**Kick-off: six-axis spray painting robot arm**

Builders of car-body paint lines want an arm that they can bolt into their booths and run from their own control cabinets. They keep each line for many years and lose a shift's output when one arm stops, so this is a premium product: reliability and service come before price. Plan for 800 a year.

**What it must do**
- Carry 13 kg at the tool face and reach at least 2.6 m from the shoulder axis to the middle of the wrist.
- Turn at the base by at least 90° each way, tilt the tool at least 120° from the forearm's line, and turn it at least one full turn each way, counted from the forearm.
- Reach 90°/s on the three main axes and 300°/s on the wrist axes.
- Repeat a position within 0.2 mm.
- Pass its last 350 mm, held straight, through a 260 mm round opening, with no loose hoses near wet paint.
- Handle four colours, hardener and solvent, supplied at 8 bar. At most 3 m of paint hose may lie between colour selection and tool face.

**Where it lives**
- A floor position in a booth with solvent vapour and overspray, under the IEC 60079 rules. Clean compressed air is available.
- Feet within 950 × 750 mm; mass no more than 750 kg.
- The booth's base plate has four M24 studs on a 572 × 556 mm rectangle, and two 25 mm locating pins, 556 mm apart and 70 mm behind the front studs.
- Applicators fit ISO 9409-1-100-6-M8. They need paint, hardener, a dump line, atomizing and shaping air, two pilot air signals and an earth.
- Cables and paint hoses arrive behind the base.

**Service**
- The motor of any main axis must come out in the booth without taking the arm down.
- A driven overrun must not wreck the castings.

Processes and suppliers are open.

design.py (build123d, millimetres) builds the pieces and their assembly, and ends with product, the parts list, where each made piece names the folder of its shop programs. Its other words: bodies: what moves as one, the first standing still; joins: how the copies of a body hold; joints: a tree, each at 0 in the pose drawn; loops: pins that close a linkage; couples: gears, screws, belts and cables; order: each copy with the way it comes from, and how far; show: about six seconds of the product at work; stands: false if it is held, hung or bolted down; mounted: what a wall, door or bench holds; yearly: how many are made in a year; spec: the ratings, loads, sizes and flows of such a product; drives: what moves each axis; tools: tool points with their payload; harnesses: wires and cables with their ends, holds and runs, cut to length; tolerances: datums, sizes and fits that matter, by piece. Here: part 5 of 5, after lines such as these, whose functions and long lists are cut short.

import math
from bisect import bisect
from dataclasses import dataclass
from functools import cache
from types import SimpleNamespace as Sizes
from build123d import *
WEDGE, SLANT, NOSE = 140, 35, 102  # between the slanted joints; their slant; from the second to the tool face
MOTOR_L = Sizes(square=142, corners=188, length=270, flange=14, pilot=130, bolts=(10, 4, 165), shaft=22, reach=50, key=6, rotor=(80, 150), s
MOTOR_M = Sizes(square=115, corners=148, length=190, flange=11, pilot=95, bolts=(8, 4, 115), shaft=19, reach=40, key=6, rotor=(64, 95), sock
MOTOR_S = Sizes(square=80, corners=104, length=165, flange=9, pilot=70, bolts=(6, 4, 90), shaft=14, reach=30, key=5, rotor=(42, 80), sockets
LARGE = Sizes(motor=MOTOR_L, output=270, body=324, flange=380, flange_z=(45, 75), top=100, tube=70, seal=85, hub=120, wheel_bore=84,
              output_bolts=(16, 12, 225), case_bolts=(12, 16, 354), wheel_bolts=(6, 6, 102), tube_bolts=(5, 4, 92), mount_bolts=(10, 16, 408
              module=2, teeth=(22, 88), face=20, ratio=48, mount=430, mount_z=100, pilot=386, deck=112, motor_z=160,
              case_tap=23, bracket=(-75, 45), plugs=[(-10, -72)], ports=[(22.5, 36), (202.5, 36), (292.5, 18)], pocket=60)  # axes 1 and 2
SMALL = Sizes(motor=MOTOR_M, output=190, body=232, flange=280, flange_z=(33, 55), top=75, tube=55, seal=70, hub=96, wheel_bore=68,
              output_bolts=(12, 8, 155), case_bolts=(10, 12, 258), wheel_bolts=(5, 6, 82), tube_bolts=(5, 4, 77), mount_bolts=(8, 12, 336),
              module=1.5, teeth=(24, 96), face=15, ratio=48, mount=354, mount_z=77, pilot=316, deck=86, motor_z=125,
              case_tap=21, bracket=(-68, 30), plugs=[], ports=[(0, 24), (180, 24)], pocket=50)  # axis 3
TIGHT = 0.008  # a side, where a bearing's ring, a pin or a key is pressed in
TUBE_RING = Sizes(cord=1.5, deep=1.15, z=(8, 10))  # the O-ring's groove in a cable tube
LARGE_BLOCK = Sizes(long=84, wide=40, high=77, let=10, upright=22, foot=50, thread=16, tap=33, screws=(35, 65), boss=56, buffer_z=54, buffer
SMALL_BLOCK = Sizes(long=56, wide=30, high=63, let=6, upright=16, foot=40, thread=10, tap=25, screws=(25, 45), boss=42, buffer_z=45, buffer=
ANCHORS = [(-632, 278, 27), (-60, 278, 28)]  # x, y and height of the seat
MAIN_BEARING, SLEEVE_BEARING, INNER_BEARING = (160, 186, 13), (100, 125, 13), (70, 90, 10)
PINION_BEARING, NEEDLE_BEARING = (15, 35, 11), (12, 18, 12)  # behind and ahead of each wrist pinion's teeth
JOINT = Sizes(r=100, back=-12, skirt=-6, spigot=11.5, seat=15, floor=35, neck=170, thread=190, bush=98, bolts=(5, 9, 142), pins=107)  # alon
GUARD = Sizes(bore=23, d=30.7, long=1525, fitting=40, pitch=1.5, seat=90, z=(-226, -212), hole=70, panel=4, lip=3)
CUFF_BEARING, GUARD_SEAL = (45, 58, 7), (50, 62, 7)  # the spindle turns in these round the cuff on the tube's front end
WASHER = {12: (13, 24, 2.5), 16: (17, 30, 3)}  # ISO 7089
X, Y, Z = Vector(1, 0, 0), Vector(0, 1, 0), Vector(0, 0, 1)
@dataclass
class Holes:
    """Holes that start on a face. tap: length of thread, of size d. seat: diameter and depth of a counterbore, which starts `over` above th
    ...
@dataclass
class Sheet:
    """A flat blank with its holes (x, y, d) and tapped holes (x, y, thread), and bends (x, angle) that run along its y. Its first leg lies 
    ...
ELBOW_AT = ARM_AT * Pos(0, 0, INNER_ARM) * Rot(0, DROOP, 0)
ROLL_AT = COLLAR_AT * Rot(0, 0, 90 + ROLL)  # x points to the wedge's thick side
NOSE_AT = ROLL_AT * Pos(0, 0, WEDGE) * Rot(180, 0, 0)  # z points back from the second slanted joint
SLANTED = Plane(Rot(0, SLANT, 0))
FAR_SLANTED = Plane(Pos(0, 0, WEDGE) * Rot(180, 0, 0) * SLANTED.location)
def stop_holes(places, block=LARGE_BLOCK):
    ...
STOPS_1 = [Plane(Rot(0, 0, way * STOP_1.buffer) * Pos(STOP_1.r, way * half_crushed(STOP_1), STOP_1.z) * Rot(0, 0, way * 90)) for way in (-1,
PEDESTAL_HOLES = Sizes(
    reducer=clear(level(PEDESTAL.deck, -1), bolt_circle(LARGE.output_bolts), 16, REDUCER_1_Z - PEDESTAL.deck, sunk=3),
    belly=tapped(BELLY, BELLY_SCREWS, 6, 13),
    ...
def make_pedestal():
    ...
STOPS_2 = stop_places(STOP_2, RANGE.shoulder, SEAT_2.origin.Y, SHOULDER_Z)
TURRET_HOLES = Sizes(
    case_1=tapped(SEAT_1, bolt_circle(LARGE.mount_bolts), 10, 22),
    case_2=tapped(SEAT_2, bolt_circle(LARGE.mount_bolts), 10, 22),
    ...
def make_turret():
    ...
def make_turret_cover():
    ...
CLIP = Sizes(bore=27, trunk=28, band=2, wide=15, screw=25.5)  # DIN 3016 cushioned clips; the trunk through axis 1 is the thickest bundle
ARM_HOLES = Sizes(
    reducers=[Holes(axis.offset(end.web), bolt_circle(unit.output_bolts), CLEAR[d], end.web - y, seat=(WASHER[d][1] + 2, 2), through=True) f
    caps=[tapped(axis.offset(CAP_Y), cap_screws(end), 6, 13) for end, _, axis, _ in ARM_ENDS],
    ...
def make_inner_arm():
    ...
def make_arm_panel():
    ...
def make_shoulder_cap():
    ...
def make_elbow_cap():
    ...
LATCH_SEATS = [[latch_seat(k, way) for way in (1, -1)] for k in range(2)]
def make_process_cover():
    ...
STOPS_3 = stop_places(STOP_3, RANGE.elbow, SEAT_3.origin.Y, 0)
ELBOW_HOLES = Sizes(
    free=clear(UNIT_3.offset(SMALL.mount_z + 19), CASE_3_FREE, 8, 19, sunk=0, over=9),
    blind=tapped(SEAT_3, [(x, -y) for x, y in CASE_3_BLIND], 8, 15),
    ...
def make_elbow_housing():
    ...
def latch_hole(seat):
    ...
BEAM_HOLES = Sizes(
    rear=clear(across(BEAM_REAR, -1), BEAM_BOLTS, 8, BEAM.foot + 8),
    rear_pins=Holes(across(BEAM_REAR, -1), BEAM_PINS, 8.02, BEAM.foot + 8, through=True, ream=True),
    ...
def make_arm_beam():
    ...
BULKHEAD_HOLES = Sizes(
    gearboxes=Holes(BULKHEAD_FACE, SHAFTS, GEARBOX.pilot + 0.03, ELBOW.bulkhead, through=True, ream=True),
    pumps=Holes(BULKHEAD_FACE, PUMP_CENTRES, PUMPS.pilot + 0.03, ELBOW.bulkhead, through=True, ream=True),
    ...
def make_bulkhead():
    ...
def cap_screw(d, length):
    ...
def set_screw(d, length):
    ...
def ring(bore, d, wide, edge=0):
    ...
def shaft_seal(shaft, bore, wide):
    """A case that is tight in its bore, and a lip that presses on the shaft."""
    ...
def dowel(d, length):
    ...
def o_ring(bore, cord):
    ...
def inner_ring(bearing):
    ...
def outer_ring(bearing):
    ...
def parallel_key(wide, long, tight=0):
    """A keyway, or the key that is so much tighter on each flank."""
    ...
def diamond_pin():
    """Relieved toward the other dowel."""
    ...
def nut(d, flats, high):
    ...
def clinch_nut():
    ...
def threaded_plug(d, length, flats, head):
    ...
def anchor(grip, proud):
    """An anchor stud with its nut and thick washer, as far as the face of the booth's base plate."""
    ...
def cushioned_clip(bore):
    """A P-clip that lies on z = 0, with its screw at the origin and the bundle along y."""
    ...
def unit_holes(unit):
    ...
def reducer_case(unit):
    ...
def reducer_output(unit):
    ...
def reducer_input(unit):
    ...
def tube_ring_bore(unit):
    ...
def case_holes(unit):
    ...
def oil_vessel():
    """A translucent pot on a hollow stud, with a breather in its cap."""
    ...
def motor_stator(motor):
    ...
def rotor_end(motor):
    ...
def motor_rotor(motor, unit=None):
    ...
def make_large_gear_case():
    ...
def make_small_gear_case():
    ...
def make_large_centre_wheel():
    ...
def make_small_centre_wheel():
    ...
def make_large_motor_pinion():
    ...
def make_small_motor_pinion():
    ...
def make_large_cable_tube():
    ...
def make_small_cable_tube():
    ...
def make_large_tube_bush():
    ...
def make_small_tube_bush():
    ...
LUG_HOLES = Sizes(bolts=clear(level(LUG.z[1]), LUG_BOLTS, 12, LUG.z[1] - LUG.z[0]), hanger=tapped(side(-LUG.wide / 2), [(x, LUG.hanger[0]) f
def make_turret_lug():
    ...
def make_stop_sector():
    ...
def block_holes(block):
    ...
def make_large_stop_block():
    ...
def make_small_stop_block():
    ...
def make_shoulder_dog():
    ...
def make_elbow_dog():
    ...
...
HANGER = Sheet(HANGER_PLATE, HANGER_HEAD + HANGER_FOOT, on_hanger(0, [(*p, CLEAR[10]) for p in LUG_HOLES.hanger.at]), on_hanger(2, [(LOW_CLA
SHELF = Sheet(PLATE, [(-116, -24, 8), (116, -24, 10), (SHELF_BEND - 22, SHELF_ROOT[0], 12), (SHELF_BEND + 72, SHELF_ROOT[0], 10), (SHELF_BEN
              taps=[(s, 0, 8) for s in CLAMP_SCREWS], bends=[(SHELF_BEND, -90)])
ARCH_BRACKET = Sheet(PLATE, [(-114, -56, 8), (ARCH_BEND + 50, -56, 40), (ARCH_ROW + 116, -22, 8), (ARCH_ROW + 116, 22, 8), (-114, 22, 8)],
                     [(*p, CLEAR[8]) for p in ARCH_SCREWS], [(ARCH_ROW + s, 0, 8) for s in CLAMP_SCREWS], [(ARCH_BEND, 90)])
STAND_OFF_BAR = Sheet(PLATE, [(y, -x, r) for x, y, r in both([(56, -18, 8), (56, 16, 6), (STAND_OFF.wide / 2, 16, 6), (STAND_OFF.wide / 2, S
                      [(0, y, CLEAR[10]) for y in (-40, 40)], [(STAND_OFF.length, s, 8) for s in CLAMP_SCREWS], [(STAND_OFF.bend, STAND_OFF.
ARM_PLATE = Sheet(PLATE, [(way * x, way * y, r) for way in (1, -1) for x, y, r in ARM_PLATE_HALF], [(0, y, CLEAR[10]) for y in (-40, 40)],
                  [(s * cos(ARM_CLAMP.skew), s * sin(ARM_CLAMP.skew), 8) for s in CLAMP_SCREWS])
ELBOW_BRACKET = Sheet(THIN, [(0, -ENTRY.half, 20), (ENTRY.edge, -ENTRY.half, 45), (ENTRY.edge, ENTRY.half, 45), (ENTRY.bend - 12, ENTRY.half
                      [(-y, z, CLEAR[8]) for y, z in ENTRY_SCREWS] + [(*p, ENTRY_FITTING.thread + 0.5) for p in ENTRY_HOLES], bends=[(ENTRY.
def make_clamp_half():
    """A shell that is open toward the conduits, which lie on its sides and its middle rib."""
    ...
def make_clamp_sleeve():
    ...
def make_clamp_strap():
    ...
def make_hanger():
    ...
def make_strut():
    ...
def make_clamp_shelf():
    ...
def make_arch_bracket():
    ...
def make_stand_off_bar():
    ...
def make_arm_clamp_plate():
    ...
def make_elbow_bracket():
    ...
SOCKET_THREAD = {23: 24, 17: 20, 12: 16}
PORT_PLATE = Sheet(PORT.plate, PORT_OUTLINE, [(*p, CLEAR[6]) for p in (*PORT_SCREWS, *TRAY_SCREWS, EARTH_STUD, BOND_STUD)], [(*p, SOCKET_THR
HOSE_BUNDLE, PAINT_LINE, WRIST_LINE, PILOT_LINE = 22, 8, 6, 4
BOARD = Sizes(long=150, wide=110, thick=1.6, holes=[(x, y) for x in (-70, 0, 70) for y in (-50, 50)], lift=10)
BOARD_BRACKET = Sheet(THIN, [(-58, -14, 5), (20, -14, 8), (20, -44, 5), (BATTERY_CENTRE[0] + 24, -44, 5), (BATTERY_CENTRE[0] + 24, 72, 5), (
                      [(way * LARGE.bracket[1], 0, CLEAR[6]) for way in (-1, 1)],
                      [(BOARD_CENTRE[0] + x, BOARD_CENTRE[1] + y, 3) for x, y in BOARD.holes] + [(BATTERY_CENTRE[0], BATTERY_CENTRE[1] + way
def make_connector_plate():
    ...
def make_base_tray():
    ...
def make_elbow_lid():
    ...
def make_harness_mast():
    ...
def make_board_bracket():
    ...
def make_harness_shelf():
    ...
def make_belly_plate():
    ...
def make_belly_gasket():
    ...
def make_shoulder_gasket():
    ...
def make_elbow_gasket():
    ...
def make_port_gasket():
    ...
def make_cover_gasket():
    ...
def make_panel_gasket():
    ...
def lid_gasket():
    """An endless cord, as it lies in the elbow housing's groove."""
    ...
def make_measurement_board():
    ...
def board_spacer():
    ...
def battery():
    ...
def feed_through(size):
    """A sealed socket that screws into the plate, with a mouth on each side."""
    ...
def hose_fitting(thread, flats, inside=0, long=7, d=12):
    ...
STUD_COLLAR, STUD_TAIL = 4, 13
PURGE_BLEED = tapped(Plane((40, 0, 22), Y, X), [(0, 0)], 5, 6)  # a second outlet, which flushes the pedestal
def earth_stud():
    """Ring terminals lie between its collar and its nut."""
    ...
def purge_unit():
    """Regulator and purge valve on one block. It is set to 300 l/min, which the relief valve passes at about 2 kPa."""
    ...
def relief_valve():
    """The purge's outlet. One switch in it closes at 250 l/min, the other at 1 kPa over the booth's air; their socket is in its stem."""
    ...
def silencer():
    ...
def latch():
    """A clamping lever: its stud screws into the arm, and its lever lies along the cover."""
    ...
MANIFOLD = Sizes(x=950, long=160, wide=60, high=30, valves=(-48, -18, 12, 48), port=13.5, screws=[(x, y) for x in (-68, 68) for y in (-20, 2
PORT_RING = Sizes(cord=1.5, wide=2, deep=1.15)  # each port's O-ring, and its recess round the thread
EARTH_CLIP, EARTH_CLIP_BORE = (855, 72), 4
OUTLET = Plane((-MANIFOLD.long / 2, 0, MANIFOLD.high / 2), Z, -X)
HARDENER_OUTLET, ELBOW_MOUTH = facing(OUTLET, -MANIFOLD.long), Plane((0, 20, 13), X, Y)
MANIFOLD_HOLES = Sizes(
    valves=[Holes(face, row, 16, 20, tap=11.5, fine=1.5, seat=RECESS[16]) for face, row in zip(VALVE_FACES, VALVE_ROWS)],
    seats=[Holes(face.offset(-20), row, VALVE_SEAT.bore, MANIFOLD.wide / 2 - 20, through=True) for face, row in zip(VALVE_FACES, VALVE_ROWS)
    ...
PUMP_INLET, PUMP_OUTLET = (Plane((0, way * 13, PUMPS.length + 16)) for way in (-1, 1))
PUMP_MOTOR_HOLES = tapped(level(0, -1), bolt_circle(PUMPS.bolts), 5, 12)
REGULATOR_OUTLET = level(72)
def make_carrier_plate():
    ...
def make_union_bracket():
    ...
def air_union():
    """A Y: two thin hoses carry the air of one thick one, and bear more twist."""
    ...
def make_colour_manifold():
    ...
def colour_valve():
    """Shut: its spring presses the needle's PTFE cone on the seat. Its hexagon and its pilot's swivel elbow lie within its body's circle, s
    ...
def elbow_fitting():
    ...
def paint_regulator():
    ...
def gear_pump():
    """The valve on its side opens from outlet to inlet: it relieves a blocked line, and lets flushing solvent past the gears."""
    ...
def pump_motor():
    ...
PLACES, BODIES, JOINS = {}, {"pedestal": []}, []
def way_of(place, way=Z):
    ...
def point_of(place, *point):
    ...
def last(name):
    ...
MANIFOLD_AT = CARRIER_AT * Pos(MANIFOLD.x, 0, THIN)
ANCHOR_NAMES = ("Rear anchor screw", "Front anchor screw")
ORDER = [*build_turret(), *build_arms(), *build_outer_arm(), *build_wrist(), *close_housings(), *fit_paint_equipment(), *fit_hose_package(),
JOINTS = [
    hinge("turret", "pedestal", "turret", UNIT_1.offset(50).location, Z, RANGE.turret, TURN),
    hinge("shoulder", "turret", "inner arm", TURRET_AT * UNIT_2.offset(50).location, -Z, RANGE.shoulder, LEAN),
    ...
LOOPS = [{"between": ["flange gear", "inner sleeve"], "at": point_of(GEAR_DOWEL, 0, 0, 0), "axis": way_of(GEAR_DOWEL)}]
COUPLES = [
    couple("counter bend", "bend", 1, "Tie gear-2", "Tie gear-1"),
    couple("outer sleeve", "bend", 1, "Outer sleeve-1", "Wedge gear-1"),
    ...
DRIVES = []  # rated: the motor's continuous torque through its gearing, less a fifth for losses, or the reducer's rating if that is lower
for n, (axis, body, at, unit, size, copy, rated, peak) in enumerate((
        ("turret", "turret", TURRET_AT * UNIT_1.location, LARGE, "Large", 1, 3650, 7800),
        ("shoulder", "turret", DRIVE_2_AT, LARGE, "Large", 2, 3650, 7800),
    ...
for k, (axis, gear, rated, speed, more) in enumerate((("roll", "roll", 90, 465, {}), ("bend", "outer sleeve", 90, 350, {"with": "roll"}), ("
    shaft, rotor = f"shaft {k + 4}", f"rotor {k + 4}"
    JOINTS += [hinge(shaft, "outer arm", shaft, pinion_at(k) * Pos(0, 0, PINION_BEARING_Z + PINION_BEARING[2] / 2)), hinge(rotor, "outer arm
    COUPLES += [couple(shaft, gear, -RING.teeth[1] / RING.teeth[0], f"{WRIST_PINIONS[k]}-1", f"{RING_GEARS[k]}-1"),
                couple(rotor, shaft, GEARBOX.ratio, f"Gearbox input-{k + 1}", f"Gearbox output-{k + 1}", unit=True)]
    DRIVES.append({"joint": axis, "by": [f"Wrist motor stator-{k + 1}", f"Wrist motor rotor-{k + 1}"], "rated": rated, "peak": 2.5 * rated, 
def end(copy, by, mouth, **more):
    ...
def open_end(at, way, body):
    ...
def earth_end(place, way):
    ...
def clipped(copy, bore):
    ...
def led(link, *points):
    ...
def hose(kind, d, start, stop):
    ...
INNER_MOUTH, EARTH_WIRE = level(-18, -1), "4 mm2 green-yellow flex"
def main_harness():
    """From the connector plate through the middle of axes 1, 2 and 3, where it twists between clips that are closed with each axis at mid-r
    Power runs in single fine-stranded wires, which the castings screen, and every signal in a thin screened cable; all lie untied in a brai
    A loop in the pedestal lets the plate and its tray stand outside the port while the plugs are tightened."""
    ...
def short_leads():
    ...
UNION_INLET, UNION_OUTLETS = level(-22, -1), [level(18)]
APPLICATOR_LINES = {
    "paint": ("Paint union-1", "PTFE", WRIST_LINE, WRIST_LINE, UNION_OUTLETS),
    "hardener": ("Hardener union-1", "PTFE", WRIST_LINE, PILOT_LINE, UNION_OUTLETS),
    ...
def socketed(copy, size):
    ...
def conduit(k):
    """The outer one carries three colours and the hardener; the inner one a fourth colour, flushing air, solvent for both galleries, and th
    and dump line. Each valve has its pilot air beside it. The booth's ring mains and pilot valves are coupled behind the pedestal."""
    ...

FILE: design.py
def paint_lines():
    """From the colour changer to both pumps, and from these back to the unions on the elbow lid."""
    lines = [{"name": "Pump feed", "after": last("Screw M6x10"), "runs": [["regulator", 118, "pump"]], "cables": [hose("PTFE", PAINT_LINE, "regulator", "pump")],
              "ends": {"regulator": end("Paint regulator-1", "fitting", REGULATOR_OUTLET), "pump": end("Metering pump-1", "fitting", PUMP_INLET)}},
             {"name": "Hardener feed", "after": last("Screw M6x10"), "runs": [["valves", 430, *led(ELBOW_AT, (1028, -50, -78), (950, -56, -94), (850, -64, -84), (760, -64, -52)), "pump"]], "cables": [hose("PTFE", PAINT_LINE, "valves", "pump")],
              "ends": {"valves": end("Elbow fitting-1", "fitting", ELBOW_MOUTH), "pump": end("Metering pump-2", "fitting", PUMP_INLET)}}]
    for k, (name, lengths, way) in enumerate((("Paint line", (245, 214), [(728, -84, 52), (680, -112, 58)]), ("Hardener line", (255, 217), [(730, -82, 0), (675, -108, 26)]))):
        lines.append({"name": name, "after": last("Screw M6x10"), "runs": [["pump", lengths[0], *led(ELBOW_AT, *way), "clip", lengths[1], "union"]], "cables": [hose("PTFE", WRIST_LINE, "pump", "union")],
                      "ends": {"pump": end(f"Metering pump-{k + 1}", "fitting", PUMP_OUTLET), "union": end(("Paint union-1", "Hardener union-1")[k], "fitting", UNION_INLET)},
                      "holds": {"clip": clipped(f"Line clip-{k + 1}", WRIST_LINE)}})
    return lines


def paint_earth():
    """Carries the earth on from the bulkhead to the colour changer."""
    return {"name": "Changer's earth", "after": last("Screw M6x10"), "ends": {"bulkhead": earth_end("bulkhead front", way_of(ELBOW_AT, -Z)), "changer": earth_end("manifold", way_of(ELBOW_AT))},
            "holds": {"clip": clipped("Earth clip-1", EARTH_CLIP_BORE)}, "wires": [["PE", "bulkhead.1", "changer.1", EARTH_WIRE]],
            "runs": [["bulkhead", 258, *led(ELBOW_AT, (660, -50, 84), (760, -30, 70)), "clip", 190, *led(ELBOW_AT, (940, -42, 88), (978, -60, 62)), "changer"]]}


def wrist_lines():
    """The applicator's hoses and earth lead lie loose in one corrugated antistatic tube, which runs from the union bracket to the cuff, and so shuts the wrist's gears off from paint.
    The wrist rolls and bends round them; only axis 6 winds them, by 302 degrees a metre at the ends of its range."""
    ends, hoses, runs = {"earth": earth_end("bulkhead front", way_of(ELBOW_AT, -Y)), "applicator": open_end(NOSE_AT * Pos(0, 0, -NOSE), Z, "tool flange")}, [], []
    for (line, (union, kind, _, d, outlets)), length in zip(APPLICATOR_LINES.items(), (160, 160, 194, 178, 178, 194, 198)):
        for n, outlet in enumerate(outlets, 1):
            ends[f"{line} {n}"] = end(union, "fitting", outlet)
            hoses.append(hose(kind, d, f"{line} {n}", "applicator"))
            runs.append([f"{line} {n}", length, "bracket"])
    way = [*led(ELBOW_AT, (1000, -122, 82), (1142, -116, 80), (1200, -102, 70), (1320, -14, 10), (1381, 0, 0)), *led(ROLL_AT, (0, 0, -100), (5, 0, -10), (34, 0, WEDGE / 2), (5, 0, WEDGE + 10))]
    runs += [["earth", 447, *led(ELBOW_AT, (600, -116, 120), (320, -122, 120), (285, -135, 98)), "bracket"], {"via": ["bracket", GUARD.long, *way, "cuff"], "cover": f"conduit {GUARD.bore}"}, ["cuff", 40, "applicator"]]
    return {"name": "Wrist", "after": last("Screw M6x10"), "ends": ends, "holds": {name: socketed(f"Guard fitting-{k}", FITTING) for k, name in enumerate(("cuff", "bracket"), 1)},
            "runs": runs, "cables": hoses, "wires": [["PE", "earth.1", "applicator.1", "2.5 mm2 green-yellow flex"]]}


HARNESSES = [main_harness(), *short_leads(), conduit(1), conduit(0), *paint_lines(), paint_earth(), wrist_lines()]


# ================================================================ pieces
WHITE, BLACK, ANODISED = "#e9e6e2 paint", "black paint", "#2b2826 anodised aluminium"
CAST_ALUMINIUM, BAR_ALUMINIUM, SHEET_ALUMINIUM = "aluminium A356", "aluminium 6061-T6", "aluminium 5052-H32"
MILD_STEEL, STRONG_STEEL, GEAR_STEEL, CASE_STEEL = "mild steel S235", "structural steel S355", "alloy steel 42CrMo4", "case-hardening steel 16MnCr5"
# These two hollow sizes are in no catalogue: their sizes, masses and torques are estimated from solid reducers of that class
LARGE_REDUCER = "hollow cycloidal reducer 48:1, rated 3700 N m, 7800 N m at start and stop, with main bearings and seal"
SMALL_REDUCER = "hollow cycloidal reducer 48:1, rated 1400 N m, 2900 N m at start and stop, with main bearings and seal"
MAIN_MOTOR = "AC servo motor 400 V 5 kW 24 N m with resolver and 24 V brake 32 N m"
ELBOW_MOTOR = "AC servo motor 400 V 2.5 kW 10 N m with resolver and 24 V brake 14 N m"
WRIST_MOTOR = "AC servo motor 400 V 1 kW 2.8 N m with resolver and 24 V brake 3.2 N m"
WRIST_GEARBOX = "planetary gearbox size 80, 8:1"


def thread(male, d, pitch, z0, z1, on=Plane.XY):
    return {"male": male, "d": d, "pitch": pitch, "from": list(on.offset(z0).origin), "to": list(on.offset(z1).origin)}


def threads(*features):
    """The threads among holes, sheets and groups of them."""
    found = []
    for item in features:
        if isinstance(item, Sheet):
            found += threads(item.tapped())
        elif isinstance(item, Holes):
            found += item.threads() if item.tap else []
        else:
            found += [item] if isinstance(item, dict) else threads(*(vars(item).values() if isinstance(item, Sizes) else item))
    return found


def made(folder, material, finish, *features):
    return {"folder": folder, "material": material, "finish": finish, "threads": threads(*features)}


def bought(name, finish=None, grams=None, *features, **more):
    return {key: value for key, value in {"bought": name, "finish": finish, "grams": grams, "threads": threads(*features), **more}.items() if value}


# The position that is held of dowel holes which share a joint with other close fits
TOLERANCES = {name: {"features": [{"at": [round(value, 2) for value in seat.position], "d": holes.d, "position": zone} for seat in holes.seats(-3)]} for name, holes, zone in (
    ("Arm beam", BEAM_HOLES.collar_pins, 0.03), ("Wrist collar", COLLAR_HOLES.pins, 0.03), ("Wrist wedge", WEDGE_HOLES.pins[0], 0.02), ("Wedge gear", WEDGE_GEAR_HOLES, 0.02))}
# The main bearings slide into their seats, which are fine-bored
for name, axis, z in (("Wrist collar", Plane.XY, ROOT_Z + MAIN_BEARING[2] / 2), *(("Wrist wedge", axis, JOINT.seat - MAIN_BEARING[2] / 2) for axis in (SLANTED, FAR_SLANTED))):
    TOLERANCES[name]["features"].append({"at": [round(value, 2) for value in axis.from_local_coords((0, 0, z))], "d": 2 * MAIN_SEAT, "size": "JS7"})

PIECES = {
    "Pedestal": made("pedestal", "ductile iron", WHITE, PEDESTAL_HOLES, stop_holes(STOPS_1)),
    "Connector plate": made("connector_plate", SHEET_ALUMINIUM, "aluminium", PORT_PLATE),
    "Base tray": made("base_tray", MILD_STEEL, "zinc steel"),
    "Belly plate": made("belly_plate", SHEET_ALUMINIUM, WHITE),
    "Turret": made("turret", CAST_ALUMINIUM, WHITE, TURRET_HOLES, stop_holes(STOPS_2)),
    "Turret cover": made("turret_cover", CAST_ALUMINIUM, WHITE),
    "Turret lug": made("turret_lug", MILD_STEEL, WHITE, LUG_HOLES),
    "Stop sector": made("stop_sector", BAR_ALUMINIUM, WHITE),
    "Harness mast": made("harness_mast", MILD_STEEL, "zinc steel"),
    "Board bracket": made("board_bracket", SHEET_ALUMINIUM, "aluminium", BOARD_BRACKET),
    "Measurement board": made("measurement_board", "FR4", "green plastic"),
    "Large gear case": made("large_gear_case", CAST_ALUMINIUM, WHITE, case_holes(LARGE)),
    "Large centre wheel": made("large_centre_wheel", GEAR_STEEL, "steel"),
    "Large motor pinion": made("large_motor_pinion", GEAR_STEEL, "steel"),
    "Large cable tube": made("large_cable_tube", "steel C45", "steel"),
    "Large tube bush": made("large_tube_bush", "acetal (POM)", "white plastic"),
    "Small gear case": made("small_gear_case", CAST_ALUMINIUM, WHITE, case_holes(SMALL)),
    "Small centre wheel": made("small_centre_wheel", GEAR_STEEL, "steel"),
    "Small motor pinion": made("small_motor_pinion", GEAR_STEEL, "steel"),
    "Small cable tube": made("small_cable_tube", "steel C45", "steel"),
    "Small tube bush": made("small_tube_bush", "acetal (POM)", "white plastic"),
    "Large stop block": made("large_stop_block", STRONG_STEEL, "zinc steel", block_holes(LARGE_BLOCK)),
    "Small stop block": made("small_stop_block", STRONG_STEEL, "zinc steel", block_holes(SMALL_BLOCK)),
    "Shoulder dog": made("shoulder_dog", STRONG_STEEL, "zinc steel"),
    "Elbow dog": made("elbow_dog", "steel C45", "zinc steel"),
    "Inner arm": made("inner_arm", CAST_ALUMINIUM, WHITE, ARM_HOLES),
    "Arm panel": made("arm_panel", CAST_ALUMINIUM, WHITE),
    "Shoulder cap": made("shoulder_cap", CAST_ALUMINIUM, WHITE),
    "Elbow cap": made("elbow_cap", CAST_ALUMINIUM, WHITE),
    "Elbow housing": made("elbow_housing", CAST_ALUMINIUM, WHITE, ELBOW_HOLES, stop_holes(STOPS_3, SMALL_BLOCK), *map(latch_hole, LATCH_SEATS[0])),
    "Elbow lid": made("elbow_lid", SHEET_ALUMINIUM, WHITE),
    "Harness shelf": made("harness_shelf", MILD_STEEL, "zinc steel"),
    "Bulkhead": made("bulkhead", BAR_ALUMINIUM, WHITE, BULKHEAD_HOLES),
    "Arm beam": made("arm_beam", CAST_ALUMINIUM, WHITE, BEAM_HOLES, *map(latch_hole, LATCH_SEATS[1])),
    "Process cover": made("process_cover", "PP", "#e9e6e2 plastic"),
    "Shaft tube": made("shaft_tube", STRONG_STEEL, "blackened steel"),
    "Shaft hub": made("shaft_hub", STRONG_STEEL, "blackened steel", HUB_SCREW),
    "Roll pinion": made("roll_pinion", CASE_STEEL, "steel"),
    "Bend pinion": made("bend_pinion", CASE_STEEL, "steel"),
    "Flange pinion": made("flange_pinion", CASE_STEEL, "steel"),
    "Wrist collar": made("wrist_collar", BAR_ALUMINIUM, WHITE, COLLAR_HOLES),
    "Bearing cap": made("bearing_cap", BAR_ALUMINIUM, ANODISED),
    "Wrist root": made("wrist_root", BAR_ALUMINIUM, ANODISED, ROOT_HOLES, SPIGOT_HOLES),
    "Wrist wedge": made("wrist_wedge", BAR_ALUMINIUM, ANODISED, WEDGE_HOLES, *(thread(False, JOINT.thread, 1, JOINT.skirt, 2, axis) for axis in (SLANTED, FAR_SLANTED))),
    "Wrist nose": made("wrist_nose", BAR_ALUMINIUM, ANODISED, SPIGOT_HOLES),
    "Joint nut": made("joint_nut", "steel C45", "blackened steel", thread(True, JOINT.thread, 1, JOINT.skirt + RELIEF, 1)),
    "Roll gear": made("roll_gear", GEAR_STEEL, "steel"),
    "Bend gear": made("bend_gear", GEAR_STEEL, "steel"),
    "Flange gear": made("flange_gear", GEAR_STEEL, "steel"),
    "Clamp ring": made("clamp_ring", "stainless steel 304", "stainless steel"),
    "Roll shim": made("roll_shim", "stainless steel 304", "stainless steel"),
    "Bend shim": made("bend_shim", "stainless steel 304", "stainless steel"),
    "Bush shim": made("bush_shim", "stainless steel 304", "stainless steel"),
    "Bearing shim": made("bearing_shim", "stainless steel 304", "stainless steel"),
    "Tie shim": made("tie_shim", "stainless steel 304", "stainless steel"),
    "Outer sleeve": made("outer_sleeve", GEAR_STEEL, "steel", OUTER_SLEEVE_HOLES),
    "Inner sleeve": made("inner_sleeve", GEAR_STEEL, "steel"),
    "Wedge gear": made("wedge_gear", GEAR_STEEL, "steel"),
    "Tie gear": made("tie_gear", GEAR_STEEL, "steel"),
    "Idler": made("idler", GEAR_STEEL, "steel"),
    "Idler crown": made("idler_crown", GEAR_STEEL, "steel"),
    "Idler bush": made("idler_bush", "steel C45", "steel"),
    "Tool spindle": made("tool_spindle", GEAR_STEEL, "steel", thread(True, 70, 1, SPINDLE_END, SPINDLE_THREAD + 1)),
    "Tool flange": made("tool_flange", "steel C45", "blackened steel", FLANGE_HOLES, thread(False, 70, 1, SPINDLE_THREAD, SPINDLE_END)),
    "Sleeve spacer": made("sleeve_spacer", BAR_ALUMINIUM, "aluminium"),
    "Inner spacer": made("inner_spacer", BAR_ALUMINIUM, "aluminium"),
    "Gear spacer": made("gear_spacer", BAR_ALUMINIUM, "aluminium"),
    "Spindle spacer": made("spindle_spacer", MILD_STEEL, "steel"),
    "Sleeve liner": made("sleeve_liner", "acetal (POM)", "white plastic"),
    "Idler liner": made("idler_liner", "acetal (POM)", "white plastic"),
    "Spindle liner": made("spindle_liner", "acetal (POM)", "white plastic"),
    "Guard bush": made("guard_bush", "acetal (POM)", "white plastic"),
    "Guard cuff": made("guard_cuff", "stainless steel 304", "stainless steel", thread(False, GUARD.fitting, GUARD.pitch, CUFF_Z[2], CUFF_LIP + RELIEF)),
    "Carrier plate": made("carrier_plate", SHEET_ALUMINIUM, "aluminium"),
    "Union bracket": made("union_bracket", SHEET_ALUMINIUM, "aluminium"),
    "Colour manifold": made("colour_manifold", "stainless steel 316", "stainless steel", MANIFOLD_HOLES),
    "Clamp half": made("clamp_half", "PA6-GF30", "black plastic"),
    "Clamp sleeve": made("clamp_sleeve", STRONG_STEEL, "zinc steel"),
    "Clamp strap": made("clamp_strap", "stainless steel 304", "stainless steel"),
    "Arch bracket": made("arch_bracket", MILD_STEEL, BLACK, ARCH_BRACKET),
    "Hanger": made("hanger", STRONG_STEEL, BLACK, HANGER),
    "Strut": made("strut", MILD_STEEL, BLACK),
    "Clamp shelf": made("clamp_shelf", MILD_STEEL, BLACK, SHELF),
    "Stand-off bar": made("stand_off_bar", STRONG_STEEL, BLACK, STAND_OFF_BAR),

    "Arm clamp plate": made("arm_clamp_plate", MILD_STEEL, BLACK, ARM_PLATE),
    "Elbow bracket": made("elbow_bracket", MILD_STEEL, BLACK, ELBOW_BRACKET),
    "Port gasket": made("port_gasket", "rubber FKM", "dark grey rubber"),
    "Belly gasket": made("belly_gasket", "rubber FKM", "dark grey rubber"),
    "Cover gasket": made("cover_gasket", "rubber FKM", "dark grey rubber"),
    "Shoulder gasket": made("shoulder_gasket", "rubber FKM", "dark grey rubber"),
    "Elbow gasket": made("elbow_gasket", "rubber FKM", "dark grey rubber"),
    "Panel gasket": made("panel_gasket", "rubber FKM", "dark grey rubber"),
    "Large reducer case": bought(LARGE_REDUCER, "light grey paint", 22000, unit_holes(LARGE).ports),
    "Large reducer output": bought(LARGE_REDUCER, "steel", 29000, unit_holes(LARGE).output, unit_holes(LARGE).tube),
    "Large reducer input": bought(LARGE_REDUCER, "steel", 2500, unit_holes(LARGE).hub),
    "Large motor stator": bought(MAIN_MOTOR, BLACK, 14500),
    "Large motor rotor": bought(MAIN_MOTOR, "steel", 5500, rotor_end(MOTOR_L)),
    "Large tube seal": bought("rotary shaft seal DIN 3760 70x85x8, FKM", "brown rubber", material="rubber FKM"),
    "Small reducer case": bought(SMALL_REDUCER, "light grey paint", 8500, unit_holes(SMALL).ports),
    "Small reducer output": bought(SMALL_REDUCER, "steel", 10500, unit_holes(SMALL).output, unit_holes(SMALL).tube),
    "Small reducer input": bought(SMALL_REDUCER, "steel", 1100, unit_holes(SMALL).hub),
    "Small motor stator": bought(ELBOW_MOTOR, BLACK, 6500),
    "Small motor rotor": bought(ELBOW_MOTOR, "steel", 2400, rotor_end(MOTOR_M)),
    "Small tube seal": bought("rotary shaft seal DIN 3760 55x70x8, FKM", "brown rubber", material="rubber FKM"),
    "Large tube O-ring": bought("ORING 67.5x1.5", material="rubber FKM"),
    "Small tube O-ring": bought("ORING 52.5x1.5", material="rubber FKM"),
    "Wrist motor stator": bought(WRIST_MOTOR, BLACK, 2700),
    "Wrist motor rotor": bought(WRIST_MOTOR, "steel", 900),
    "Gearbox case": bought(WRIST_GEARBOX, "aluminium", 1300, GEARBOX_HOLES),
    "Gearbox output": bought(WRIST_GEARBOX, "steel", 500),
    "Gearbox input": bought(WRIST_GEARBOX, "steel", 150),
    "Main bearing inner ring": bought("crossed roller bearing CRBS 16013, 160x186x13", "steel", material="bearing steel 100Cr6"),
    "Main bearing outer ring": bought("crossed roller bearing CRBS 16013, 160x186x13", "steel", material="bearing steel 100Cr6"),
    "Sleeve bearing inner ring": bought("ball bearing 61820 C3, 100x125x13", "steel", material="bearing steel 100Cr6"),
    "Sleeve bearing outer ring": bought("ball bearing 61820 C3, 100x125x13", "steel", material="bearing steel 100Cr6"),
    "Inner bearing inner ring": bought("ball bearing 61814-2RS C3, 70x90x10", "steel", material="bearing steel 100Cr6"),
    "Inner bearing outer ring": bought("ball bearing 61814-2RS C3, 70x90x10", "steel", material="bearing steel 100Cr6"),
    "Cuff bearing inner ring": bought("ball bearing 61809-2RS C3, 45x58x7", "steel", material="bearing steel 100Cr6"),
    "Cuff bearing outer ring": bought("ball bearing 61809-2RS C3, 45x58x7", "steel", material="bearing steel 100Cr6"),
    "Pinion bearing inner ring": bought("BEARING 6202-2RS"),
    "Pinion bearing outer ring": bought("BEARING 6202-2RS"),
    "Needle bearing": bought("drawn cup needle bearing HK 1212, 12x18x12", "steel", material="bearing steel 100Cr6"),
    "Wrist seal": bought("slim rotary seal 170x178x4, FKM with PTFE lip, made to order", "brown rubber", material="rubber FKM"),
    "Nose seal": bought("rotary shaft seal DIN 3760 80x100x10, FKM", "brown rubber", material="rubber FKM"),
    "Guard seal": bought("rotary shaft seal DIN 3760 50x62x7, FKM", "brown rubber", material="rubber FKM"),
    "Guard membrane": bought("membrane grommet for a hole of 70 in a panel of 4, FKM", "dark grey rubber", material="rubber FKM"),
    "Guard grommet": bought("snap bushing 41 for a hole of 48 in a panel of 4, polyamide", "black plastic", 16),
    "Guard fitting": bought("short push-in conduit fitting NW 23, M40x1.5 IP68, polyamide, with FKM sealing cap and face ring", "black plastic", 38, thread(True, GUARD.fitting, GUARD.pitch, 0, -FITTING.stud)),
    "Guard nut": bought("lock nut M40x1.5, polyamide", "black plastic", 6, thread(False, GUARD.fitting, GUARD.pitch, 0, 6)),
    "Conduit fitting": bought("ball-jointed conduit fitting NW 70, M63x1.5, polyamide, with FKM sealing cap and face ring", "black plastic", 120, thread(True, ENTRY_FITTING.thread, 1.5, 0, -ENTRY_FITTING.stud)),
    "Conduit nut": bought("lock nut M63x1.5, polyamide", "black plastic", 16, thread(False, ENTRY_FITTING.thread, 1.5, 0, 8)),
    "Lid gasket": bought("O-ring cord 3, FKM 70 Shore A, vulcanised endless", "dark grey rubber", material="rubber FKM"),
    "O-ring 386": bought("ORING 386x3", material="rubber FKM"),
    "O-ring 324": bought("ORING 324x3", material="rubber FKM"),
    "O-ring 316": bought("ORING 316x3", material="rubber FKM"),
    "O-ring 232": bought("ORING 232x3", material="rubber FKM"),
    "O-ring 130": bought("ORING 130x2", material="rubber FKM"),
    "O-ring 95": bought("ORING 95x2", material="rubber FKM"),
    "O-ring 16": bought("ORING 16x1.5", material="rubber FKM"),
    "O-ring 10": bought("ORING 10x1.5", material="rubber FKM"),
    "Key 6x18": bought("parallel key DIN 6885 A 6x6x18", "steel", material="steel C45"),
    "Key 6x14": bought("parallel key DIN 6885 A 6x6x14", "steel", material="steel C45"),
    "Key 5x22": bought("parallel key DIN 6885 A 5x5x22", "steel", material="steel C45"),
    "Dowel 8x40": bought("ISO2338 8x40"),
    "Dowel 6x20": bought("ISO2338 6x20"),
    "Dowel 5x10": bought("ISO2338 5x10"),
    "Dowel 4x12": bought("ISO2338 4x12"),
    "Dowel 4x10": bought("ISO2338 4x10"),
    "Set screw M5x6": bought("ISO4026 M5x6 with thread lock"),
    "Nut lock screw": bought("set screw M4x5 with brass pad and thread lock", "blackened steel", 0.4, thread(True, 4, 0.7, 0, -5)),
    "Earth nut": bought("ISO4032 M6"),
    "Lock nut": bought("ISO4032 M8", "zinc steel"),
    "Diamond pin": bought("diamond dowel pin 8m6 x 40, hardened and ground", "steel", material="bearing steel 100Cr6"),
    "Clinch nut": bought("CLINCH M6"),
    "Circlip": bought("circlip DIN 471 15x1", "blackened steel", material="spring steel", flexible=True),
    "Pinion washer": bought("shaft end washer 6.6x28x2", "steel", material="steel C45"),
    "Cover washer": bought("washer ISO 7093 M8", "stainless steel", material="stainless steel 304"),
    "Washer M12": bought("ISO7089 M12, 300 HV", "zinc steel"),
    "Washer M16": bought("ISO7089 M16, 300 HV", "zinc steel"),
    "Rear anchor screw": bought("anchor stud M24x110, 8.8, with nut and hardened washer 25x44x8", "zinc steel", 500, thread(True, 24, 3, 0, -ANCHORS[0][2])),
    "Front anchor screw": bought("anchor stud M24x100, 8.8, with nut and hardened washer 25x44x8", "zinc steel", 470, thread(True, 24, 3, 0, -ANCHORS[1][2])),
    "Plug M10": bought("screw plug DIN 910 M10x1 with sealing ring", "stainless steel", 12, thread(True, 10, 1, 0, -7)),
    "Plug M12": bought("screw plug DIN 910 M12x1.5 with sealing ring", "stainless steel", 22, thread(True, 12, 1.5, 0, -7)),
    "Oil vessel": bought("oil expansion vessel 120 cm3 with breather, stud M10x1 with sealing ring", "white plastic", 70, thread(True, 10, 1, 0, -7)),
    "Grease nipple": bought("cup grease nipple DIN 3405 M6, stainless", "stainless steel", 2, thread(True, 6, 1, 0, -6)),
    "Large buffer": bought("one-shot elastomer crash buffer 45x70 with steel cap and stud M10, 2400 J over 45 mm", "black rubber", 200, thread(True, 10, 1.5, 0, -LARGE_BLOCK.buffer.stud)),
    "Small buffer": bought("one-shot elastomer crash buffer 35x50 with steel cap and stud M8, 625 J over 32 mm", "black rubber", 95, thread(True, 8, 1.25, 0, -SMALL_BLOCK.buffer.stud)),
    "Trunk clip": bought("cushioned P-clip DIN 3016 28/15", "zinc steel", 23),
    "Harness clip": bought("cushioned P-clip DIN 3016 27/15", "zinc steel", 22),
    "Hose clip": bought("cushioned P-clip DIN 3016 22/15", "zinc steel", 19),
    "Line clip": bought("cushioned P-clip DIN 3016 6/15", "zinc steel", 8),
    "Earth clip": bought("cushioned P-clip DIN 3016 4/15", "zinc steel", 7),
    "Socket M23": bought("sealed feed-through socket M23", "nickel", 110, thread(True, SOCKET_THREAD[23], 1.5, 0, -8)),
    "Socket M17": bought("sealed feed-through socket M17", "nickel", 60, thread(True, SOCKET_THREAD[17], 1.5, 0, -8)),
    "Socket M12": bought("sealed feed-through socket M12", "nickel", 30, thread(True, SOCKET_THREAD[12], 1.5, 0, -8)),
    "Air inlet": bought("bulkhead push-in fitting for hose 8", "nickel", 35, thread(True, 16, 1.5, 0, -7)),
    "Hose fitting": bought("compression fitting M10x1 for hose 8, stainless", "stainless steel", 18, thread(True, 10, 1, 0, -7)),
    "Elbow fitting": bought("swivel elbow compression fitting M10x1 for hose 8, stainless", "stainless steel", 30, thread(True, 10, 1, 0, -7)),
    "Earth stud": bought("earth stud M6 with collar, nut and lock washer", "brass", 8, thread(True, 6, 1, 0, -STUD_TAIL)),
    "Bleed nozzle": bought("sintered throttle silencer M5", "brass", 3, thread(True, 5, 0.8, 0, -4)),
    "Purge nozzle": bought("compression fitting M8 for hose 8", "nickel", 14, thread(True, 8, 1.25, 0, -9)),
    "Nozzle nut": bought("ISO4035 M8"),
    "Paint union": bought("bulkhead compression union for hose 6, stainless", "stainless steel", 40, thread(True, 16, 1.5, 0, -11)),
    "Hardener union": bought("bulkhead reducing compression union, hose 6 to hose 4, stainless", "stainless steel", 40, thread(True, 16, 1.5, 0, -11)),
    "Dump union": bought("bulkhead reducing compression union, hose 8 to hose 6, stainless", "stainless steel", 40, thread(True, 16, 1.5, 0, -11)),
    "Air union": bought("bulkhead push-in Y union, hose 8 to two hoses 6", "nickel", 55, thread(True, 16, 1.5, 0, -11)),
    "Union nut": bought("bulkhead lock nut M16x1.5, stainless", "stainless steel", 5, thread(False, 16, 1.5, 0, 6)),
    "Pilot union": bought("bulkhead push-in union for hose 4", "nickel", 15, thread(True, 12, 1, 0, -11)),
    "Pilot union nut": bought("bulkhead lock nut M12x1", "nickel", 1.9, thread(False, 12, 1, 0, 4)),
    "Purge unit": bought("purge unit 500 l/min: regulator and encapsulated solenoid valve 24 V 2 W, Ex mb, with compression fittings", "aluminium", 380, PURGE_BLEED),
    "Relief valve": bought("purge outlet relief valve 2 kPa with flow switch and overpressure switch, Ex ia, M20x1.5", "brass", 450, thread(True, 20, 1.5, 0, -14), thread(False, 16, 1.5, 17, 5, Plane((0, 0, 34), X, -Y))),
    "Silencer": bought("exhaust silencer with spark arrester, M16x1.5", "black plastic", 45, thread(True, 16, 1.5, 0, -10)),
    "Board spacer": bought("hexagon spacer M3x10, male and female", "brass", 2, thread(True, 3, 0.5, 0, -6), thread(False, 3, 0.5, BOARD.lift, BOARD.lift - 7)),
    "Backup battery": bought("lithium battery pack 7.2 V 2.6 Ah, primary, fused, with lead", "blue plastic", 60),
    "Pump motor": bought("servo gear motor 200 W with one-cable feedback", BLACK, 1600, PUMP_MOTOR_HOLES),
    "Metering pump": bought("paint gear pump 6 cm3 with flushing bypass and relief valve 10 bar, stainless", "stainless steel", 1300),
    "Colour valve": bought("air-operated colour needle valve with PTFE cone, shut by its spring, with swivel pilot elbow, stainless", "stainless steel", 110, thread(True, 16, 1.5, 0, -9)),
    "Paint regulator": bought("paint pressure regulator with swivel stud, stainless", "stainless steel", 380, thread(True, 10, 1, 0, -7)),
    "Latch": bought("black clamping lever with stainless stud M8", BLACK, 140, thread(True, 8, 1.25, 0, -15)),
    **{name: bought(name.replace("Screw", "ISO4762") + " with thread lock", "stainless steel" * name.endswith("A2")) for name in PLACES if name.startswith("Screw")},  # class 12.9, unless A2
}


def copies(name, shape):
    return [place * shape for place in PLACES[name]]


if __name__ == "__main__":
    assembly = Compound(children=[
        *copies("Pedestal", make_pedestal()),  # Pedestal
        *copies("Connector plate", make_connector_plate()),  # Connector plate
        *copies("Base tray", make_base_tray()),  # Base tray
        *copies("Belly plate", make_belly_plate()),  # Belly plate
        *copies("Turret", make_turret()),  # Turret
        *copies("Turret cover", make_turret_cover()),  # Turret cover
        *copies("Turret lug", make_turret_lug()),  # Turret lug
        *copies("Stop sector", make_stop_sector()),  # Stop sector
        *copies("Harness mast", make_harness_mast()),  # Harness mast
        *copies("Board bracket", make_board_bracket()),  # Board bracket
        *copies("Measurement board", make_measurement_board()),  # Measurement board
        *copies("Large gear case", make_large_gear_case()),  # Large gear case
        *copies("Large centre wheel", make_large_centre_wheel()),  # Large centre wheel
        *copies("Large motor pinion", make_large_motor_pinion()),  # Large motor pinion
        *copies("Large cable tube", make_large_cable_tube()),  # Large cable tube
        *copies("Large tube bush", make_large_tube_bush()),  # Large tube bush
        *copies("Small gear case", make_small_gear_case()),  # Small gear case
        *copies("Small centre wheel", make_small_centre_wheel()),  # Small centre wheel
        *copies("Small motor pinion", make_small_motor_pinion()),  # Small motor pinion
        *copies("Small cable tube", make_small_cable_tube()),  # Small cable tube
        *copies("Small tube bush", make_small_tube_bush()),  # Small tube bush
        *copies("Large stop block", make_large_stop_block()),  # Large stop block
        *copies("Small stop block", make_small_stop_block()),  # Small stop block
        *copies("Shoulder dog", make_shoulder_dog()),  # Shoulder dog
        *copies("Elbow dog", make_elbow_dog()),  # Elbow dog
        *copies("Inner arm", make_inner_arm()),  # Inner arm
        *copies("Arm panel", make_arm_panel()),  # Arm panel
        *copies("Shoulder cap", make_shoulder_cap()),  # Shoulder cap
        *copies("Elbow cap", make_elbow_cap()),  # Elbow cap
        *copies("Elbow housing", make_elbow_housing()),  # Elbow housing
        *copies("Elbow lid", make_elbow_lid()),  # Elbow lid
        *copies("Harness shelf", make_harness_shelf()),  # Harness shelf
        *copies("Bulkhead", make_bulkhead()),  # Bulkhead
        *copies("Arm beam", make_arm_beam()),  # Arm beam
        *copies("Process cover", make_process_cover()),  # Process cover
        *copies("Shaft tube", make_shaft_tube()),  # Shaft tube
        *copies("Shaft hub", make_shaft_hub()),  # Shaft hub
        *copies("Roll pinion", make_roll_pinion()),  # Roll pinion
        *copies("Bend pinion", make_bend_pinion()),  # Bend pinion
        *copies("Flange pinion", make_flange_pinion()),  # Flange pinion
        *copies("Wrist collar", make_wrist_collar()),  # Wrist collar
        *copies("Bearing cap", make_bearing_cap()),  # Bearing cap
        *copies("Wrist root", make_wrist_root()),  # Wrist root
        *copies("Wrist wedge", make_wrist_wedge()),  # Wrist wedge
        *copies("Wrist nose", make_wrist_nose()),  # Wrist nose
        *copies("Joint nut", make_joint_nut()),  # Joint nut
        *copies("Roll gear", make_roll_gear()),  # Roll gear
        *copies("Bend gear", make_bend_gear()),  # Bend gear
        *copies("Flange gear", make_flange_gear()),  # Flange gear
        *copies("Clamp ring", make_clamp_ring()),  # Clamp ring
        *copies("Roll shim", make_roll_shim()),  # Roll shim
        *copies("Bend shim", make_bend_shim()),  # Bend shim
        *copies("Bush shim", make_bush_shim()),  # Bush shim
        *copies("Bearing shim", make_bearing_shim()),  # Bearing shim
        *copies("Tie shim", make_tie_shim()),  # Tie shim
        *copies("Outer sleeve", make_outer_sleeve()),  # Outer sleeve
        *copies("Inner sleeve", make_inner_sleeve()),  # Inner sleeve
        *copies("Wedge gear", make_wedge_gear()),  # Wedge gear
        *copies("Tie gear", make_tie_gear()),  # Tie gear
        *copies("Idler", make_idler()),  # Idler
        *copies("Idler crown", make_idler_crown()),  # Idler crown
        *copies("Idler bush", make_idler_bush()),  # Idler bush
        *copies("Tool spindle", make_tool_spindle()),  # Tool spindle
        *copies("Tool flange", make_tool_flange()),  # Tool flange
        *copies("Sleeve spacer", make_sleeve_spacer()),  # Sleeve spacer
        *copies("Inner spacer", make_inner_spacer()),  # Inner spacer
        *copies("Gear spacer", make_gear_spacer()),  # Gear spacer
        *copies("Spindle spacer", make_spindle_spacer()),  # Spindle spacer
        *copies("Sleeve liner", make_sleeve_liner()),  # Sleeve liner
        *copies("Idler liner", make_idler_liner()),  # Idler liner
        *copies("Spindle liner", make_spindle_liner()),  # Spindle liner
        *copies("Guard bush", make_guard_bush()),  # Guard bush
        *copies("Guard cuff", make_guard_cuff()),  # Guard cuff
        *copies("Carrier plate", make_carrier_plate()),  # Carrier plate
        *copies("Union bracket", make_union_bracket()),  # Union bracket
        *copies("Colour manifold", make_colour_manifold()),  # Colour manifold
        *copies("Clamp half", make_clamp_half()),  # Clamp half
        *copies("Clamp sleeve", make_clamp_sleeve()),  # Clamp sleeve
        *copies("Clamp strap", make_clamp_strap()),  # Clamp strap
        *copies("Arch bracket", make_arch_bracket()),  # Arch bracket
        *copies("Hanger", make_hanger()),  # Hanger
        *copies("Strut", make_strut()),  # Strut
        *copies("Clamp shelf", make_clamp_shelf()),  # Clamp shelf
        *copies("Stand-off bar", make_stand_off_bar()),  # Stand-off bar
        *copies("Arm clamp plate", make_arm_clamp_plate()),  # Arm clamp plate
        *copies("Elbow bracket", make_elbow_bracket()),  # Elbow bracket
        *copies("Port gasket", make_port_gasket()),  # Port gasket
        *copies("Belly gasket", make_belly_gasket()),  # Belly gasket
        *copies("Cover gasket", make_cover_gasket()),  # Cover gasket
        *copies("Shoulder gasket", make_shoulder_gasket()),  # Shoulder gasket
        *copies("Elbow gasket", make_elbow_gasket()),  # Elbow gasket
        *copies("Panel gasket", make_panel_gasket()),  # Panel gasket
        *copies("Large reducer case", reducer_case(LARGE)),  # Large reducer case
        *copies("Large reducer output", reducer_output(LARGE)),  # Large reducer output
        *copies("Large reducer input", reducer_input(LARGE)),  # Large reducer input
        *copies("Large motor stator", motor_stator(MOTOR_L)),  # Large motor stator
        *copies("Large motor rotor", motor_rotor(MOTOR_L, LARGE)),  # Large motor rotor
        *copies("Large tube seal", shaft_seal(LARGE.tube, LARGE.seal, 8)),  # Large tube seal
        *copies("Small reducer case", reducer_case(SMALL)),  # Small reducer case
        *copies("Small reducer output", reducer_output(SMALL)),  # Small reducer output
        *copies("Small reducer input", reducer_input(SMALL)),  # Small reducer input
        *copies("Small motor stator", motor_stator(MOTOR_M)),  # Small motor stator
        *copies("Small motor rotor", motor_rotor(MOTOR_M, SMALL)),  # Small motor rotor
        *copies("Small tube seal", shaft_seal(SMALL.tube, SMALL.seal, 8)),  # Small tube seal
        *copies("Large tube O-ring", o_ring(tube_ring_bore(LARGE), TUBE_RING.cord)),  # Large tube O-ring
        *copies("Small tube O-ring", o_ring(tube_ring_bore(SMALL), TUBE_RING.cord)),  # Small tube O-ring
        *copies("Wrist motor stator", motor_stator(MOTOR_S)),  # Wrist motor stator
        *copies("Wrist motor rotor", motor_rotor(MOTOR_S)),  # Wrist motor rotor
        *copies("Gearbox case", gearbox_case()),  # Gearbox case
        *copies("Gearbox output", gearbox_output()),  # Gearbox output
        *copies("Gearbox input", gearbox_input()),  # Gearbox input
        *copies("Main bearing inner ring", inner_ring(MAIN_BEARING)),  # Main bearing inner ring
        *copies("Main bearing outer ring", outer_ring(MAIN_BEARING)),  # Main bearing outer ring
        *copies("Sleeve bearing inner ring", inner_ring(SLEEVE_BEARING)),  # Sleeve bearing inner ring
        *copies("Sleeve bearing outer ring", outer_ring(SLEEVE_BEARING)),  # Sleeve bearing outer ring
        *copies("Inner bearing inner ring", inner_ring(INNER_BEARING)),  # Inner bearing inner ring
        *copies("Inner bearing outer ring", outer_ring(INNER_BEARING)),  # Inner bearing outer ring
        *copies("Cuff bearing inner ring", inner_ring(CUFF_BEARING)),  # Cuff bearing inner ring
        *copies("Cuff bearing outer ring", outer_ring(CUFF_BEARING)),  # Cuff bearing outer ring
        *copies("Pinion bearing inner ring", inner_ring(PINION_BEARING)),  # Pinion bearing inner ring
        *copies("Pinion bearing outer ring", outer_ring(PINION_BEARING)),  # Pinion bearing outer ring
        *copies("Needle bearing", needle_bearing()),  # Needle bearing
        *copies("Wrist seal", shaft_seal(*SEAL)),  # Wrist seal
        *copies("Nose seal", shaft_seal(*NOSE_SEAL)),  # Nose seal
        *copies("Guard seal", shaft_seal(*GUARD_SEAL)),  # Guard seal
        *copies("Guard membrane", membrane()),  # Guard membrane
        *copies("Guard grommet", grommet()),  # Guard grommet
        *copies("Guard fitting", conduit_fitting(FITTING)),  # Guard fitting
        *copies("Guard nut", nut(FITTING.thread, 50, 6)),  # Guard nut
        *copies("Conduit fitting", swivel_fitting(ENTRY_FITTING)),  # Conduit fitting
        *copies("Conduit nut", nut(ENTRY_FITTING.thread, 75, 8)),  # Conduit nut
        *copies("Lid gasket", lid_gasket()),  # Lid gasket
        *copies("O-ring 386", o_ring(LARGE.pilot, 3)),  # O-ring 386
        *copies("O-ring 324", o_ring(LARGE.body, 3)),  # O-ring 324
        *copies("O-ring 316", o_ring(SMALL.pilot, 3)),  # O-ring 316
        *copies("O-ring 232", o_ring(SMALL.body, 3)),  # O-ring 232
        *copies("O-ring 130", o_ring(MOTOR_L.pilot, 2)),  # O-ring 130
        *copies("O-ring 95", o_ring(MOTOR_M.pilot, 2)),  # O-ring 95
        *copies("O-ring 16", o_ring(16, PORT_RING.cord)),  # O-ring 16
        *copies("O-ring 10", o_ring(10, PORT_RING.cord)),  # O-ring 10
        *copies("Key 6x18", parallel_key(6, 18, TIGHT)),  # Key 6x18
        *copies("Key 6x14", parallel_key(6, 14, TIGHT)),  # Key 6x14
        *copies("Key 5x22", parallel_key(5, 22, TIGHT)),  # Key 5x22
        *copies("Dowel 8x40", dowel(8, 40)),  # Dowel 8x40
        *copies("Dowel 6x20", dowel(6, 20)),  # Dowel 6x20
        *copies("Dowel 5x10", dowel(5, 10)),  # Dowel 5x10
        *copies("Dowel 4x12", dowel(4, 12)),  # Dowel 4x12
        *copies("Dowel 4x10", dowel(4, 10)),  # Dowel 4x10
        *copies("Set screw M5x6", set_screw(5, 6)),  # Set screw M5x6
        *copies("Nut lock screw", set_screw(4, 5)),  # Nut lock screw
        *copies("Earth nut", nut(6, 10, 5.2)),  # Earth nut
        *copies("Lock nut", nut(8, 13, 6.8)),  # Lock nut
        *copies("Diamond pin", diamond_pin()),  # Diamond pin
        *copies("Clinch nut", clinch_nut()),  # Clinch nut
        *copies("Circlip", circlip()),  # Circlip
        *copies("Pinion washer", ring(6.6, 28, 2)),  # Pinion washer
        *copies("Cover washer", ring(8.4, 24, 2)),  # Cover washer
        *copies("Washer M12", ring(*WASHER[12])),  # Washer M12
        *copies("Washer M16", ring(*WASHER[16])),  # Washer M16
        *copies("Rear anchor screw", anchor(ANCHORS[0][2], 46)),  # Rear anchor screw
        *copies("Front anchor screw", anchor(ANCHORS[1][2], 35)),  # Front anchor screw
        *copies("Plug M10", threaded_plug(10, 7, 14, 5)),  # Plug M10
        *copies("Plug M12", threaded_plug(12, 7, 17, 9)),  # Plug M12
        *copies("Oil vessel", oil_vessel()),  # Oil vessel
        *copies("Grease nipple", threaded_plug(6, 6, 7, 3)),  # Grease nipple
        *copies("Large buffer", buffer(LARGE_BLOCK.buffer)),  # Large buffer
        *copies("Small buffer", buffer(SMALL_BLOCK.buffer)),  # Small buffer
        *copies("Trunk clip", cushioned_clip(CLIP.trunk)),  # Trunk clip
        *copies("Harness clip", cushioned_clip(CLIP.bore)),  # Harness clip
        *copies("Hose clip", cushioned_clip(HOSE_BUNDLE)),  # Hose clip
        *copies("Line clip", cushioned_clip(WRIST_LINE)),  # Line clip
        *copies("Earth clip", cushioned_clip(EARTH_CLIP_BORE)),  # Earth clip
        *copies("Socket M23", feed_through(23)),  # Socket M23
        *copies("Socket M17", feed_through(17)),  # Socket M17
        *copies("Socket M12", feed_through(12)),  # Socket M12
        *copies("Air inlet", hose_fitting(16, 19, 22)),  # Air inlet
        *copies("Hose fitting", hose_fitting(10, 17)),  # Hose fitting
        *copies("Elbow fitting", elbow_fitting()),  # Elbow fitting
        *copies("Earth stud", earth_stud()),  # Earth stud
        *copies("Bleed nozzle", threaded_plug(5, 4, 8, 9)),  # Bleed nozzle
        *copies("Purge nozzle", hose_fitting(8, 13, long=9)),  # Purge nozzle
        *copies("Nozzle nut", nut(8, 13, 4)),  # Nozzle nut
        *copies("Paint union", hose_fitting(16, 19, 22, 11)),  # Paint union
        *copies("Hardener union", hose_fitting(16, 19, 22, 11)),  # Hardener union
        *copies("Dump union", hose_fitting(16, 19, 22, 11)),  # Dump union
        *copies("Air union", air_union()),  # Air union
        *copies("Union nut", nut(16, 19, 6)),  # Union nut
        *copies("Pilot union", hose_fitting(12, 14, 22, 11, 10)),  # Pilot union
        *copies("Pilot union nut", nut(12, 14, 4)),  # Pilot union nut
        *copies("Purge unit", purge_unit()),  # Purge unit
        *copies("Relief valve", relief_valve()),  # Relief valve
        *copies("Silencer", silencer()),  # Silencer
        *copies("Board spacer", board_spacer()),  # Board spacer
        *copies("Backup battery", battery()),  # Backup battery
        *copies("Pump motor", pump_motor()),  # Pump motor
        *copies("Metering pump", gear_pump()),  # Metering pump
        *copies("Colour valve", colour_valve()),  # Colour valve
        *copies("Paint regulator", paint_regulator()),  # Paint regulator
        *copies("Latch", latch()),  # Latch
        *copies("Screw M3x6", cap_screw(3, 6)),  # Screw M3x6
        *copies("Screw M4x20", cap_screw(4, 20)),  # Screw M4x20
        *copies("Screw M5x12", cap_screw(5, 12)),  # Screw M5x12
        *copies("Screw M5x16", cap_screw(5, 16)),  # Screw M5x16
        *copies("Screw M5x20", cap_screw(5, 20)),  # Screw M5x20
        *copies("Screw M5x40", cap_screw(5, 40)),  # Screw M5x40
        *copies("Screw M5x65", cap_screw(5, 65)),  # Screw M5x65
        *copies("Screw M6x10", cap_screw(6, 10)),  # Screw M6x10
        *copies("Screw M6x12", cap_screw(6, 12)),  # Screw M6x12
        *copies("Screw M6x16", cap_screw(6, 16)),  # Screw M6x16
        *copies("Screw M6x20", cap_screw(6, 20)),  # Screw M6x20
        *copies("Screw M6x25", cap_screw(6, 25)),  # Screw M6x25
        *copies("Screw M6x40", cap_screw(6, 40)),  # Screw M6x40
        *copies("Screw M8x16", cap_screw(8, 16)),  # Screw M8x16
        *copies("Screw M8x20", cap_screw(8, 20)),  # Screw M8x20
        *copies("Screw M8x20 A2", cap_screw(8, 20)),  # Screw M8x20 A2
        *copies("Screw M8x25", cap_screw(8, 25)),  # Screw M8x25
        *copies("Screw M8x30", cap_screw(8, 30)),  # Screw M8x30
        *copies("Screw M8x35", cap_screw(8, 35)),  # Screw M8x35
        *copies("Screw M8x45", cap_screw(8, 45)),  # Screw M8x45
        *copies("Screw M8x55", cap_screw(8, 55)),  # Screw M8x55
        *copies("Screw M8x110", cap_screw(8, 110)),  # Screw M8x110
        *copies("Screw M8x120", cap_screw(8, 120)),  # Screw M8x120
        *copies("Screw M10x25", cap_screw(10, 25)),  # Screw M10x25
        *copies("Screw M10x25 A2", cap_screw(10, 25)),  # Screw M10x25 A2
        *copies("Screw M10x30", cap_screw(10, 30)),  # Screw M10x30
        *copies("Screw M10x40", cap_screw(10, 40)),  # Screw M10x40
        *copies("Screw M10x45", cap_screw(10, 45)),  # Screw M10x45
        *copies("Screw M10x60", cap_screw(10, 60)),  # Screw M10x60
        *copies("Screw M10x80", cap_screw(10, 80)),  # Screw M10x80
        *copies("Screw M12x40", cap_screw(12, 40)),  # Screw M12x40
        *copies("Screw M12x50", cap_screw(12, 50)),  # Screw M12x50
        *copies("Screw M12x70", cap_screw(12, 70)),  # Screw M12x70
        *copies("Screw M16x50", cap_screw(16, 50)),  # Screw M16x50
        *copies("Screw M16x55", cap_screw(16, 55)),  # Screw M16x55
        *copies("Screw M16x80", cap_screw(16, 80)),  # Screw M16x80
    ])

product = {
    "name": "Six-axis spray painting robot arm",
    "yearly": 800,
    "pieces": PIECES,
    "tolerances": TOLERANCES,
    "bodies": BODIES,
    "joins": JOINS,
    "joints": JOINTS,
    "loops": LOOPS,
    "couples": COUPLES,
    "drives": DRIVES,
    "tools": [{"on": "Tool flange-1", "at": point_of(NOSE_AT, 0, 0, -NOSE), "payload_kg": 13}],
    "harnesses": HARNESSES,
    "order": ORDER,
    "show": [
        {"move": {"turret": -25, "shoulder": 20, "elbow": -40, "roll": 90, "bend": 60, "flange": 135}, "seconds": 1.5},
        {"move": {"turret": 25, "shoulder": 20, "elbow": -40, "roll": 90, "bend": -60, "flange": -45}, "seconds": 1.5},
        {"move": {"turret": 25, "shoulder": 32, "elbow": -15, "roll": 240, "bend": -90, "flange": -225}, "seconds": 0.8},
        {"move": {"turret": -25, "shoulder": 32, "elbow": -15, "roll": -120, "bend": 90, "flange": 240}, "seconds": 1.5},
        {"move": {"turret": 0, "shoulder": 0, "elbow": 0, "roll": 0, "bend": 0, "flange": 0}, "seconds": 1.2},
    ],
    "stands": False,
    "mounted": ["Pedestal-1", *(f"{name}-{k}" for name in ANCHOR_NAMES for k in (1, 2))],
    "spec": {"grams": 600000, "mates": [["Tool flange-1", "PCD 100"]],
             "flows": [{"of": "paint", "bar": 8, "in": point_of(MANIFOLD_AT, MANIFOLD.valves[2], 0, MANIFOLD.high / 2), "out": point_of(MANIFOLD_AT * OUTLET.location, 0, 0, 68), "bore": 4}]},
}
